We need a cheap throwaway 50 mL conical centrifuge tube with a snap cap, for cell culture and sample prep labs. People there hold a pipette in one hand and lose screw caps with the other. One gloved thumb should open it with no more than 40 N, and the cap must never come away. Plan on 5 million a year.

It has to live with what labs already own. The outside is the usual one: 29.3 mm across under the collar, tapering to 27.1 mm, then a 15 mm high cone down to a 6 mm flat tip with rounded edges, and 114 to 118 mm long when shut. Rack holes are 30.2 to 31 mm at 36 mm pitch, heat blocks 29.8 mm, and the rotor adapters follow the tube's outline. We want to read at least 40 mL through the wall, in steps of 5 mL or finer, within 5%. Full tubes get spun at 17,000 x g, frozen at -86 °C and heated shut to 100 °C without leaking. Empty ones are autoclaved at 121 °C for 20 minutes. The outside gets wiped with ethanol and dilute bleach, and nothing may leach into the sample. Leave a flat patch at least 25 mm across on the cap for a marker pen, and stay under 13 g, because at this volume plastic is most of the bill.

We're a normal labware maker: clean-room plastics processing of several kinds, a toolroom, printing, automated assembly and packing, plus outside suppliers for rubber, film, metal parts and sterilising.

## Design

**What the tube must survive**

- Spinning: 45 mL of water (the top mark of decision 4) at 17,000 x g weighs 0.045 × 9.81 × 17,000 = 7.5 kN.
- Heating shut: trapped air at 100 °C reaches about 1.27 bar and steam adds 1 bar, so roughly 1.27 bar acts above the atmosphere. On a 27.2 mm seal that is 0.127 × π × 13.6² = 74 N lifting the cap.
- Opening: one thumb, 40 N at most.

The last two pull against each other, and most of the cap follows from that.

**1. One moulding, with the cap on a film hinge**

A separate cap on a pin or strap keeps the cap attached, but needs more pieces and an assembly step five million times a year. I mould tube and cap in one shot, joined by a thin film, with the cap lying open.

**2. One resin for film, sample and steam**

Natural medical polypropylene folds as a film hinge, stands 121 °C, ethanol and bleach, and needs no plasticiser. Polystyrene is clearer but softens near 100 °C. Polycarbonate stands the steam but makes a poor film hinge. A 1 mm polypropylene wall from a polished cavity is clear enough to read a level.

**3. The wall carries liquid; the adapter carries the spin**

At 17,000 x g the pressure at the foot of the barrel, 79 mm below the 45 mL level, is 1,000 × 9.81 × 17,000 × 0.079 = 13.2 MPa. A free 1 mm wall at 12.5 mm radius would see about 165 MPa in hoop, several times the resin's yield. No wall that fits the outline and the mass limit can carry that, so the fitted adapter must.

The wall is therefore set by mass. Barrel and cone have about 9,000 mm² of wall area, so another 0.5 mm would add about 4 g and take the 11 g tube past 13 g. I keep 1.0 mm. The barrel's given taper is about 0.66° a side, which is also its mould draft.

**4. A scale that leaves room for ice**

The top mark is 45 mL, 94.4 mm above the tip. Frozen, that becomes about 49 mL, which still lies below the plug. The cone holds 2.9 mL, so the scale starts at 5 mL, in the barrel. The 17 ticks step by 2.5 mL, and their heights are worked out from the tapered bore, 4.4 to 5.0 mm apart. Each tick is a matt band of eight hairlines 0.02 mm deep. That is about what the wall shrinks, so the band leaves the cavity without a slide.

**5. Sealing on one line**

A rubber ring would add a second material against the sample and a fitting step. A long, plain plug would need a close fit over its whole length. Instead, the plug carries one rounded bead 5.1 mm below the rim, 0.24 mm larger than the bore there. That is a 0.9% squeeze, shared by plug and mouth. A lead-in 0.7 mm wide and 1.4 mm deep catches the bead as the cap swings in.

The cap's rim lands on a 33 mm flange and is the stop. Short ribs under the flange keep the mouth round under squeezing fingers. They end 1.9 mm above the bead's line, so sink marks stay off it.

**6. Holding 74 N, yet opening by thumb**

Suppose the plug were held equally all round. The thumb pushes 41.9 mm from the hinge line and the pressure acts at 20.2 mm, so overcoming 74 N takes 74 × 20.2 / 41.9 = 36 N. But hot polypropylene keeps only about 30% of its stiffness (an estimate). A grip that just holds at 100 °C would need about 120 N at room temperature.

So the hold is uneven:

- A ridge 0.18 mm high stands in the bore 3 mm below the rim. The bead snaps past it. If pressure lifts the hinge side by about 1.9 mm, the two bear on 45° flanks.
- The ridge fades out 60° either side of the latch, so the plug peels out from the front.
- A latch holds the front, and the opening push itself releases it.

**7. A latch that the thumb swings away**

Two legs hang from the cap plate and join in a foot, whose inner edge hooks 0.55 mm under a nose on the flange. The thumb tab stands outside the legs, so a push up swings the foot outward. The nose's underside slopes 20° to let the hook slide off. Play is 0.4 mm at the hook's edge and 0.6 mm at the nose's tip.

Each leg is about 5 mm wide and 1.6 mm thick, 4.27 mm³ of section modulus for the pair. With the thumb 5.35 mm outside their middle, 20 N gives about 25 MPa in bending. 32 N, the most I expect, gives about 40 MPa, so the skin of the root may yield. The legs are only 4.6 mm long. Bending alone through 0.55 mm would strain them by 1.5 × 1.6 × 0.55 / 4.6² = 6%, so the 1.6 mm plate has to flex with them.

**8. Two strands that thin to 0.4 mm**

The strands are 4 mm wide and 1.1 mm thick, and thin to 0.4 mm in the middle. Folded round a 0.7 mm inner radius, the film's outer skin stretches about 0.2 / 0.9 = 22%; at the full 1.1 mm it would be 44%. A solid lug 13 mm wide roots them in the flange and takes three of the 20 rib places, leaving 17 ribs.

**Making it in one straight draw**

- Injection moulding in several cavities, with everything drawing along the tube's axis.
- The tube is gated at its tip and the cap in its middle, so that each seal fills as an unbroken ring. The two melts meet in the lug, not in the film.
- Flange and cap edges are widest 0.7 mm from their meeting faces and drafted 4° or more from there.
- The latch's window runs up through the plate, so steel reaches the hook without a slide.
- Ridge (1.3% of the bore) and bead (1.9% of the plug) are stripped off the steel over the 45° flanks.
- The cap's outside is matt for writing; the plug is polished.
- No parts are bought in.

**From press to bag**

1. Mould, cool and take out.
2. Fold the hinge once while warm, which orients the film.
3. Inspect bead, ridge, seat and hook by camera.
4. Print the scale's numbers.
5. Fold the cap over and press until the latch clicks.
6. Sample for leaks and forces, then bag; irradiate if sold sterile, but only in a radiation-stabilised grade, since plain polypropylene embrittles, hinge included.

**Check against the brief**

- Racks, blocks and outline: met. The barrel is 29.3 mm, with 0.5 mm play in the tightest hole. Below come the given 27.1 mm, 15 mm cone and 6 mm tip.
- Length shut: met, 116 mm (114 to 118 mm asked).
- 36 mm pitch: met only with the tubes turned diagonally. The width over hinge and tab is 42.3 mm, so in line they collide. Turned, tab and next flange clear by about 2 mm, but nothing keeps them turned. This stays open: hinge and tab must be shortened, or the buyer asked whether turning will do.
- Scale: met for range and steps, 45 mL by 2.5 mL against 40 mL by 5 mL. The 5% accuracy is to be tested on moulded tubes.
- Mass: met, about 11 g against 13 g.
- Writing patch: met, about 30 mm clear against 25 mm, apart from the small gate mark in its middle.
- Cap stays attached: to be tested. The hinge is moulded in one with both halves, so nothing can unhook, but its fold life has to be proved.
- Ethanol and bleach: met by the choice of resin; the printed numbers are to be tested.
- Leaching: to be tested on moulded tubes.
- 17,000 x g: to be tested, in fitted adapters only. In a plain 30 mm hole the lower barrel would start to yield near 3,000 x g. The latch must also be tested facing outward, where its own weight, up to 33 N for about 0.2 g, pulls the hook off the nose. The thumb needs only 20 N for that, so the legs must be stiffened and the thumb's push recalculated; a fixed stop outside the tab would block the thumb too. In a 45° rotor, 45 mL also climbs to 107.9 mm, past the bead at 106.7 mm, and each millimetre of head adds 1.7 bar. The seal's hold there has to be worked out for the buyer's rotor angle before release.
- -86 °C: to be tested. The hinge must not be worked while frozen.
- 121 °C: to be tested, with the cap open.
- Tight at 100 °C: missed until a locking clip is added. The margin is the thinnest here. I estimate that the cap holds 74 to 96 N, depending on friction, against 74 N. Above that it lifts and vents. At the low end nothing is spare to keep boiling sample off a hand, so tubes heated shut need a reusable clip that locks the cap to the flange until they have cooled; its shape round latch and hinge, and its hold at 100 °C, have to be worked out and tested, and it costs a second mould. The model below doesn't include this clip yet, and the tube must not be released until the clip is proved.
- Opening under 40 N: to be tested; estimated at 20 to 32 N. The latch root goes fully plastic at about 39 N, or 31 to 33 N if the thumb stays on the tab's outer edge, so at the highest friction it could bend for good. The legs must be thickened or the tab brought closer to them, and the push recalculated, before release. The ridge therefore cannot grow to help the hot seal.
- Cost: not costed.
- Closing has no target, but is firm: an estimated 27 to 45 N pressed near the latch, 55 N at high friction, and about 1.7 times that in the cap's middle.

design.py (build123d, millimetres) builds the pieces and their assembly, and ends with product, the parts list, where each made piece names the folder of its shop programs. Its other words: bodies: what moves as one, the first standing still; joins: how the copies of a body hold; joints: a tree, each at 0 in the pose drawn; after: joints that move first; holds_by: the pair that keeps a setting, or hand, or load; flexible: thin and springy; order: each copy with the way it comes from, and how far; show: about six seconds of the product at work; stands: false if it is held, hung or bolted down; tube: a soft hose that may be pinched shut; flexes: a piece that bends as the hinge; bends: pressed aside as the other moves; limbs: a latch, tab or flap that bends as part of its piece; yearly: how many are made in a year; spec: the ratings, loads, sizes and flows of such a product; turn: leaves its place by turning.

FILE: design.py
"""Conical centrifuge tube, 50 mL format, with a hinged snap cap.

Tube and Cap are the two halves of one PP moulding: they leave one mould in one shot, joined by the film of
the living hinge. They stand here as two pieces, parted at the middle of that film, so that the cap can swing.
The tube holds 45 mL to its top mark, and 56 mL shut.
"""
import math

from build123d import *


WALL, DRAFT, EDGE_R, ROOT_R = 1.0, 1, 0.4, 0.7

# Barrel and cone: the standard "tube 50", for holes of 29.8 to 31
RIM_Z, TOP_R, KNEE_R, KNEE_Z, TIP_R = 111.8, 14.65, 13.55, 15, 3
KNEE_FILLET, TIP_FILLET = 2.5, 1.5
DIMPLE_R, DIMPLE_H = 1.5, 0.2
FLANGE_R, FLANGE_T = 16.5, 1.4
RIB_PLACES, RIB_R, RIB_W, RIB_H, RIB_DRAFT = 20, 16.3, 2.6, 1.8, 4
LEAD_IN, LEAD_IN_H, LEAD_IN_R = 0.7, 1.4, 1.5  # the mouth's lead-in

# A ridge in the bore holds the cap's bead against pressure. It runs out toward the latch, so that the cap peels open
RIDGE_H, RIDGE_DEPTH, RIDGE_LEAD, RIDGE_R = 0.18, 3, 12, 0.1  # height, depth under the rim, lead-in, crest
RUN_OUT, RUN_OUT_OFFSET = 60, 0.4  # it ends this many degrees from the latch, on a circle this far off centre
HOLD_ANGLE = 45  # the flanks by which ridge and bead hold, and are stripped from the tool

# Graduation, at heights worked out from the bore; angles run from the front toward the latch
TICKS, FIRST_ML, STEP_ML = 17, 5, 2.5
# Each tick is a matt band of hairlines, about as deep as the wall shrinks, so that it leaves the tool freely
HAIRLINES, HAIR_PITCH, HAIR_DEPTH, HAIR_FLANK = 8, 0.05, 0.02, 55
TICK_START, LONG_TICK, SHORT_TICK = -23, 52, 25
FILL_LINE_START, FILL_LINE = 60, 240

# Cap; its heights, and those of hinge and latch, count from the tube's rim
CAP_H, CAP_TOP_R, PLATE_T, RIM_T, RIM_GAP_W = 4.2, 16.2, 1.6, 1.1, 17
PLUG_DEPTH, PLUG_T = 5.7, 1.4
BEAD_Z, BEAD_R, BEAD_PROUD, BEAD_LEAD, SQUEEZE = -5.1, 0.15, 0.26, 30, 0.12  # the sealing bead, and its squeeze a side

# Living hinge: two strands that thin to a film; the lug under them takes the place of three ribs
HINGE_X, HINGE_W, LOOP_R, STRAND_T = -20.2, 11, 1.8, 1.1
LUG_X, LUG_W, LUG_PLACES = -16.3, 13, 3
STRAND_W, FILM_T = 4, 0.4

# Latch: two legs, a foot and a thumb tab
LATCH_W, LEG_T, LEG_LEAN = 16, 1.6, 5
FOOT_Z, FOOT_T = -3.2, 1.2
TAB_X, TAB_R, TAB_T, TAB_END_X, TAB_TOP = 22.1, 13, 1.2, 18.5, 1.0
WINDOW_W, HOOK_REACH, HOOK_PLAY, HOOK_LAND = 5.5, 0.55, 0.6, 0.2
RAMP_ANGLE, NOSE_ANGLE, FLAT_ANGLE = 30, 40, 25  # lead-ins on hook, nose and flats
RELEASE_ANGLE = 20  # under the nose: a lifted tab slides the hook off, pressure in the tube does not
LEG_PLAY = 0.3  # between the legs and the flange, in front of its flats and beside its nose
LATCH_SWING, CAP_SWING = 8.5, 180


def tan(degrees):
    return math.tan(math.radians(degrees))


NECK_Z = RIM_Z - FLANGE_T
TAPER = (TOP_R - KNEE_R) / (NECK_Z - KNEE_Z)
CONE_ANGLE = math.degrees(math.atan2(KNEE_R - TIP_R, KNEE_Z))
INNER_KNEE_Z = KNEE_Z + WALL * tan(CONE_ANGLE / 2)
FLOOR_R = TIP_R - WALL * tan(45 - CONE_ANGLE / 2)
PARTING = LOOP_R - STRAND_T  # flange and cap are widest this far from their meeting faces
CEILING = CAP_H - PLATE_T
HOOK_X, HOOK_Z = FLANGE_R - HOOK_REACH, -FLANGE_T - HOOK_PLAY
LEG_PLANE = Plane((HOOK_X, 0, HOOK_Z), z_dir=(1, 0, tan(LEG_LEAN)))
FROM_LEFT, FROM_RIGHT = (Align.MIN, Align.CENTER), (Align.MAX, Align.CENTER)


def bore_r(z):
    return KNEE_R - WALL + TAPER * (z - KNEE_Z)


SEAL_R = bore_r(RIM_Z + BEAD_Z) + SQUEEZE
PLUG_R = SEAL_R - BEAD_PROUD


def edge_r(z):
    """The drafted edge of flange and cap, this far from their meeting faces."""
    return FLANGE_R - abs(z - PARTING) * tan(RIB_DRAFT)


def leg_x(z):
    """The inner face of the latch's legs."""
    return HOOK_X + (HOOK_Z - z) * tan(LEG_LEAN)


def level(ml):
    """The height to which this volume fills the tube."""
    r = bore_r(INNER_KNEE_Z)
    cone = math.pi / 3 * (INNER_KNEE_Z - WALL) * (r**2 + r * FLOOR_R + FLOOR_R**2)
    return INNER_KNEE_Z + ((r**3 + 3 * TAPER * (1000 * ml - cone) / math.pi) ** (1 / 3) - r) / TAPER


def peak(radius, a, b):
    """How far the corner between flanks of a and b degrees stands beyond its rounded crest."""
    return radius * (math.cos(math.radians(a - b) / 2) / math.cos(math.radians(a + b) / 2) - 1)


def corners(sketch, *points):
    return [sketch.vertices().sort_by_distance(point)[0] for point in points]


def half_loop(keep):
    """The lower or upper half of the folded strands, with the film's middle at z = 0."""
    with BuildPart() as loop:
        with BuildSketch(Plane.XZ):
            SlotOverall(-HINGE_X, 2 * LOOP_R, align=FROM_RIGHT)
            with Locations((HINGE_X + FILM_T, 0)):
                SlotOverall(-HINGE_X - FILM_T - FLANGE_R, 2 * PARTING, align=FROM_LEFT, mode=Mode.SUBTRACT)
        extrude(amount=HINGE_W / 2, both=True)
        Box(-2 * HINGE_X, HINGE_W - 2 * STRAND_W, 2 * LOOP_R, mode=Mode.SUBTRACT)
        Cylinder(FLANGE_R - RIM_T / 2, 2 * LOOP_R, mode=Mode.SUBTRACT)
        split(bisect_by=Plane.XY, keep=keep)
    return loop.part


def strand_roots(part, z):
    y = (HINGE_W - STRAND_W) / 2
    return [part.edges().sort_by_distance((LUG_X, side * y, z))[0] for side in (-1, 1)]


def lug():
    """The block in flange and ribs that carries the hinge, drafted both ways from the parting."""
    with BuildPart() as block:
        for height in (PARTING, PARTING - FLANGE_T - RIB_H):
            with BuildSketch(Plane.XY.offset(RIM_Z - PARTING)) as plan:
                Rectangle(-LUG_X, LUG_W, align=FROM_RIGHT)
                fillet(plan.vertices().group_by(Axis.X)[0], ROOT_R)
            extrude(amount=height, taper=RIB_DRAFT)
        Cylinder(TOP_R - WALL / 5, 2 * RIM_Z, mode=Mode.SUBTRACT)
    return block.part


def ridge():
    """Stands in the bore above the seal. The squeezed bead draws the plug's shank clear of its crest"""
    z = RIM_Z - RIDGE_DEPTH
    r, back = bore_r(z) - RIDGE_H - peak(RIDGE_R, RIDGE_LEAD, HOLD_ANGLE), RIDGE_H + RIDGE_R / 2
    with BuildPart() as ring:
        with BuildSketch(Plane.XZ) as section:
            Polygon((r, z), (r + back, z - back / tan(HOLD_ANGLE)), (r + back, z + back / tan(RIDGE_LEAD)), align=None)
            fillet(corners(section, (r, z)), RIDGE_R)
        revolve(axis=Axis.Z)
        with Locations((RUN_OUT_OFFSET, 0, z)):
            Cylinder(bore_r(z) - RUN_OUT_OFFSET * math.cos(math.radians(RUN_OUT)), 2 * RIDGE_DEPTH, mode=Mode.SUBTRACT)
    return ring.part


def flats():
    """The room for the latch in flange and ribs. Its upper slope leads the legs in"""
    x = leg_x(-FLANGE_T) - LEG_PLAY
    with BuildPart() as room:
        with BuildSketch(Plane.XZ):
            Polygon((x - FLANGE_T * tan(FLAT_ANGLE), RIM_Z), (x, NECK_Z), (x - RIB_H * tan(RIB_DRAFT), NECK_Z - RIB_H),
                    (TAB_X, NECK_Z - RIB_H), (TAB_X, RIM_Z), align=None)
        extrude(amount=LATCH_W / 2, both=True)
    return room.part


def nose():
    """The catch between the flats: a ramp above, and a slight slope below"""
    with BuildPart() as catch:
        with BuildSketch(Plane.XY.offset(NECK_Z)):
            with Locations((FLANGE_R, 0)):
                Rectangle(FLANGE_R - TOP_R + WALL / 4, WINDOW_W - 2 * LEG_PLAY, align=FROM_RIGHT)
        extrude(amount=FLANGE_T, both=True, taper=DRAFT)
        split(bisect_by=Plane((FLANGE_R, 0, NECK_Z + HOOK_LAND), z_dir=(1, 0, tan(NOSE_ANGLE))), keep=Keep.BOTTOM)
        split(bisect_by=Plane((FLANGE_R, 0, NECK_Z), z_dir=(-tan(RELEASE_ANGLE), 0, 1)), keep=Keep.TOP)
    return catch.part


def make_tube():
    """Built from the tip up."""
    floor, knee = (FLOOR_R, WALL), (bore_r(INNER_KNEE_Z), INNER_KNEE_Z)
    seat, brim = (bore_r(RIM_Z - LEAD_IN_H), RIM_Z - LEAD_IN_H), (edge_r(0), RIM_Z)
    with BuildPart() as tube:
        # Cone, barrel and flange, with a dimple opposite the gate
        with BuildSketch(Plane.XZ) as section:
            Polygon((0, 0), (TIP_R, 0), (KNEE_R, KNEE_Z), (TOP_R, NECK_Z), (edge_r(FLANGE_T), NECK_Z), (FLANGE_R, RIM_Z - PARTING),
                    brim, (seat[0] + LEAD_IN, RIM_Z), seat, knee, floor, (0, WALL), align=None)
            fillet(corners(section, (TIP_R, 0)), TIP_FILLET)
            fillet(corners(section, floor), TIP_FILLET - WALL)
            fillet(corners(section, (KNEE_R, KNEE_Z)), KNEE_FILLET)
            fillet(corners(section, knee), KNEE_FILLET - WALL)
            fillet(corners(section, seat), LEAD_IN_R)
            fillet(corners(section, (TOP_R, NECK_Z), brim), EDGE_R)
            with BuildLine():
                arc = TangentArc((0, WALL + DIMPLE_H), (DIMPLE_R, WALL), tangent=(1, 0))
                Polyline(arc @ 1, (0, WALL), arc @ 0)
            make_face()
        revolve(axis=Axis.Z)
        add(ridge())

        # Ribs under the flange, the hinge on its lug, and the latch's catch
        pitch, ribs = 360 / RIB_PLACES, RIB_PLACES - LUG_PLACES
        with BuildSketch(Plane.XY.offset(NECK_Z)):
            with PolarLocations(RIB_R, ribs, -pitch * (ribs - 1) / 2, pitch * ribs):
                Rectangle(RIB_R - TOP_R + WALL / 2, RIB_W, align=FROM_RIGHT)
        extrude(amount=-RIB_H, taper=RIB_DRAFT)
        add([lug(), Pos(0, 0, RIM_Z) * half_loop(Keep.BOTTOM)])
        fillet(strand_roots(tube, RIM_Z - LOOP_R), ROOT_R)
        add(flats(), mode=Mode.SUBTRACT)
        add(nose())

        # Ticks, long and short in turn, and the fill line round the back
        ticks = [(level(FIRST_ML + i * STEP_ML), TICK_START, SHORT_TICK if i % 2 else LONG_TICK) for i in range(TICKS)]
        flare = 2 * HAIR_DEPTH * tan(HAIR_FLANK)
        for z, start, length in [*ticks, (ticks[-1][0], FILL_LINE_START, FILL_LINE)]:
            with BuildSketch(Plane.XZ.rotated((0, 0, start - 90))):
                with Locations((bore_r(z) + WALL, z)), GridLocations(0, HAIR_PITCH, 1, HAIRLINES):
                    Polygon((-HAIR_DEPTH, 0), (HAIR_DEPTH, -flare), (HAIR_DEPTH, flare), align=None)
            revolve(axis=Axis.Z, revolution_arc=length, mode=Mode.SUBTRACT)
    return tube.part


def latch():
    """Hangs from the cap's plate. A push up under the tab swings the hook out from under the nose."""
    foot_top = FOOT_Z + FOOT_T
    armpit, shoulder = (leg_x(CEILING), CEILING), (leg_x(CAP_H) + LEG_T, CAP_H)
    heel, ankle = (leg_x(FOOT_Z), FOOT_Z), (leg_x(foot_top) + LEG_T, foot_top)
    with BuildPart() as arm:
        # The outline from above, drafted, then the outline from the side
        with BuildSketch(Plane.XY.offset(FOOT_Z)) as plan:
            with Locations((TAB_X, 0)):
                Circle(TAB_R, align=FROM_RIGHT)
                Rectangle(TAB_R, LATCH_W, align=FROM_RIGHT, mode=Mode.INTERSECT)
            fillet(corners(plan, (TAB_END_X, LATCH_W / 2), (TAB_END_X, -LATCH_W / 2)), 2 * EDGE_R)
        extrude(amount=CAP_H - FOOT_Z, taper=DRAFT)
        with BuildSketch(Plane.XZ) as side:
            Polygon((0, CAP_H), (0, CEILING), armpit, heel, (TAB_X, FOOT_Z), (TAB_X, TAB_TOP),
                    (TAB_END_X, TAB_TOP), (TAB_END_X - (TAB_TOP - foot_top) * tan(DRAFT), foot_top), ankle, shoulder, align=None)
            fillet(corners(side, armpit), ROOT_R)
            fillet(corners(side, ankle), EDGE_R)
        extrude(amount=LATCH_W, both=True, mode=Mode.INTERSECT)
        fillet(arm.edges().group_by(Axis.Z)[0], EDGE_R)
        fillet(arm.edges().filter_by_position(Axis.Z, TAB_TOP, TAB_TOP), EDGE_R)

        # The hollow behind the thumb tab
        with BuildSketch(Plane.XY.offset(foot_top)):
            with Locations((TAB_X - TAB_T, 0)):
                Circle(TAB_R - TAB_T, align=FROM_RIGHT)
            Rectangle(2 * (TAB_END_X - EDGE_R), 2 * TAB_R, mode=Mode.SUBTRACT)
        extrude(amount=CAP_H, taper=-DRAFT, mode=Mode.SUBTRACT)
        fillet(arm.edges().filter_by(GeomType.CIRCLE).filter_by_position(Axis.Z, foot_top, foot_top), EDGE_R)

        # The ramp that rides over the nose
        z = HOOK_Z - HOOK_LAND
        with BuildSketch(Plane.XZ):
            Polygon((leg_x(z), z), (leg_x(z), FOOT_Z), (leg_x(z) + (z - FOOT_Z) * tan(RAMP_ANGLE), FOOT_Z), align=None)
        extrude(amount=WINDOW_W / 2, both=True, mode=Mode.SUBTRACT)
    return arm.part


def window():
    """The room between the latch's legs, rounded in all its corners; its sill is the hook."""
    with BuildPart() as room:
        with BuildSketch(Plane.XY.offset(HOOK_Z)):
            with Locations((leg_x(CEILING) - EDGE_R, 0)):
                Rectangle(TAB_END_X - leg_x(CEILING) + EDGE_R, WINDOW_W, align=FROM_LEFT)
        extrude(amount=CAP_H - HOOK_Z, taper=-DRAFT)
        fillet(room.edges() - room.edges().group_by(Axis.Z)[-1], EDGE_R)
    return room.part


def rim_gap():
    """The room between the plug and the latch's legs, where the cap has no rim."""
    with BuildPart() as gap:
        with BuildSketch(Plane.XY.offset(FOOT_Z)):
            Rectangle(TAB_X, RIM_GAP_W, align=FROM_LEFT)
        extrude(amount=CEILING - FOOT_Z, taper=DRAFT)
        fillet(gap.edges().group_by(Axis.Z)[-1].filter_by(Axis.X), ROOT_R)
        Cylinder(TOP_R - EDGE_R, 2 * CAP_H, mode=Mode.SUBTRACT)
    return gap.part


def make_cap():
    """Built about the face of its rim."""
    lean = (CEILING + PLUG_DEPTH) * tan(DRAFT / 2)
    roots = [(PLUG_R - PLUG_T - lean, CEILING), (PLUG_R + lean, CEILING), (CAP_TOP_R - RIM_T, CEILING)]
    r = SEAL_R + peak(BEAD_R, BEAD_LEAD, HOLD_ANGLE)
    plug_end = [(PLUG_R - PLUG_T, -PLUG_DEPTH), (r - (PLUG_DEPTH + BEAD_Z) * tan(BEAD_LEAD), -PLUG_DEPTH)]
    bead = [(r, BEAD_Z), (PLUG_R, BEAD_Z + (r - PLUG_R) / tan(HOLD_ANGLE))]
    with BuildPart() as cap:
        # Plate, plug with its bead, and the rim that lands on the flange
        with BuildSketch(Plane.XZ) as section:
            Polygon((0, CAP_H), (0, CEILING), roots[0], *plug_end, *bead, *roots[1:],
                    (FLANGE_R - RIM_T, 0), (edge_r(0), 0), (FLANGE_R, PARTING), (CAP_TOP_R, CAP_H), align=None)
            fillet(corners(section, *plug_end, bead[1], *roots), EDGE_R)
            fillet(corners(section, bead[0]), BEAD_R)
        revolve(axis=Axis.Z)
        add(half_loop(Keep.TOP))
        fillet(strand_roots(cap, LOOP_R), ROOT_R)

        # The latch, blended into the plate where the rim is cut away
        split(bisect_by=LEG_PLANE, keep=Keep.BOTTOM)
        add(rim_gap(), mode=Mode.SUBTRACT)
        add(latch())
        x = math.sqrt(CAP_TOP_R**2 - (LATCH_W / 2) ** 2)
        fillet([cap.edges().sort_by_distance((x, y, CAP_H - PLATE_T / 2))[0] for y in (-LATCH_W / 2, LATCH_W / 2)], ROOT_R)
        fillet(cap.faces().sort_by(Axis.Z)[-1].edges(), EDGE_R)
        add(window(), mode=Mode.SUBTRACT)
    return cap.part


if __name__ == "__main__":
    assembly = Compound(children=[
        Location() * make_tube(),  # Tube-1
        Location((0, 0, RIM_Z)) * make_cap(),  # Cap-1
    ])

HINGE = {"at": [HINGE_X, 0, RIM_Z], "axis": [0, -1, 0]}
UNDER_TAB = [TAB_X - EDGE_R, 0, RIM_Z + FOOT_Z]
OVER_LATCH = [TOP_R - WALL, 0, RIM_Z + CAP_H]
ON_BARREL = [0, -bore_r(level(45)) - WALL, level(45)]
UNLATCH_N = 20  # one push under the tab frees the hook, and goes on to pull the plug

product = {
    "name": "Conical centrifuge tube, 50 mL, with snap cap",
    "yearly": 5_000_000,
    "pieces": {
        "Tube": {"folder": "tube", "material": "PP medical", "finish": "clear"},
        # Flexible are only the strands, the plug and the latch with its root; the rest of the cap is stiff
        "Cap": {"folder": "cap", "material": "PP medical", "finish": "#dfe1e0 plastic", "flexible": True},
    },
    "bodies": {"tube": ["Tube-1"], "cap": ["Cap-1"]},
    "joins": [["Cap-1", "Tube-1", "snap"]],
    # The strands of both halves bend, and the loop gives about 0.5 as the plug tilts out; one fixed axis
    # The latch holds the cap shut. Open, it has no stop or detent: the strands spring it toward flat
    "joints": [{"name": "lid", "type": "hinge", "on": "tube", "moves": "cap", **HINGE, "range": [0, CAP_SWING],
                "after": {"latch": LATCH_SWING}, "flexes": "Cap-1", "holds_by": ["latch", "Tube-1"]}],
    # The hook is free after 6 degrees. Legs and plate bend together; one axis at the plate's root
    "limbs": [{"name": "latch", "of": "Cap-1", "axis": [0, -1, 0], "range": [0, LATCH_SWING],
               "box": [[TOP_R, -LATCH_W, 2 * FOOT_Z], [2 * TAB_X, LATCH_W, 2 * CAP_H]],
               "at": [TOP_R, 0, RIM_Z + CAP_H - PLATE_T / 2]}],
    "bends": [["Cap-1", "Tube-1"]],  # the plug's bead, squeezed in the bore, is the seal
    "order": [{"put": ["Tube-1"]},
              {"put": ["Cap-1"], "turn": {**HINGE, "angle": CAP_SWING}, "from": [-1, 0, 0], "travel": 2}],
    "show": [{"move": {"latch": LATCH_SWING}, "seconds": 0.6}, {"move": {"lid": 20}, "seconds": 0.7},
             {"move": {"lid": CAP_SWING, "latch": 0}, "seconds": 1.7}, {"move": {"lid": 20}, "seconds": 1.7},
             {"move": {"lid": 8, "latch": LATCH_SWING}, "seconds": 0.5}, {"move": {"lid": 0}, "seconds": 0.5},
             {"move": {"latch": 0}, "seconds": 0.3}],
    "stands": False,
    "spec": {
        "size": [42, 33, 116], "grams": 11,
        "mates": [["Tube-1", "tube 50"]],
        "wetted": ["Tube-1", "Cap-1"], "meets": ["water", "ethanol", "bleach", "autoclave"],
        # It is autoclaved open. Shut, ridge and hook hold about 1.5 bar at 100 C, a little more than water then makes; more lifts
        # the cap and vents. The full rcf needs a rotor bore or adapter that follows the barrel's taper and the cone
        "range_c": [-86, 121], "rcf": 17000,
        "acts": [
            {"act": "tube from hole", "mate": "tube 50 hole", "grip": "Tube-1", "at": ON_BARREL,
             "by": ["weight of the filled tube"], "curve": [[0, 0.55], [100, 0.55]], "source": "worked"},
            {"act": "free the latch", "joint": "latch", "from": 0, "to": LATCH_SWING, "grip": "latch", "at": UNDER_TAB,
             "hold": "Tube-1", "by": ["latch"], "curve": [[0, 0], [LATCH_SWING, UNLATCH_N]], "source": "worked"},
            {"act": "snap cap open", "joint": "lid", "from": 0, "to": CAP_SWING, "grip": "latch", "at": UNDER_TAB,
             "hold": "Tube-1", "by": [["Cap-1", "Tube-1"]], "source": "worked",
             "curve": [[0, UNLATCH_N], [1.5, 18], [3, 22], [5, 21], [6, 26], [8.5, 0], [11, -0.3], [CAP_SWING, 0]]},
            {"act": "snap cap close", "joint": "lid", "from": CAP_SWING, "to": 0, "grip": "Cap-1", "at": OVER_LATCH,
             "hold": "Tube-1", "by": [["Cap-1", "Tube-1"], ["latch", "Tube-1"]], "source": "worked",
             "curve": [[CAP_SWING, 0], [11, 0.3], [8, 6], [7.2, 14], [6.8, 25], [6.3, 28], [4.5, 15], [2.5, 24], [0.3, 36], [0.1, 24], [0, 24]]},
            {"act": "tube into hole", "mate": "tube 50 hole", "grip": "Tube-1", "at": ON_BARREL,
             "by": ["weight of the filled tube"], "curve": [[100, -0.55], [0, -0.55]], "source": "worked"},
        ],
    },
}
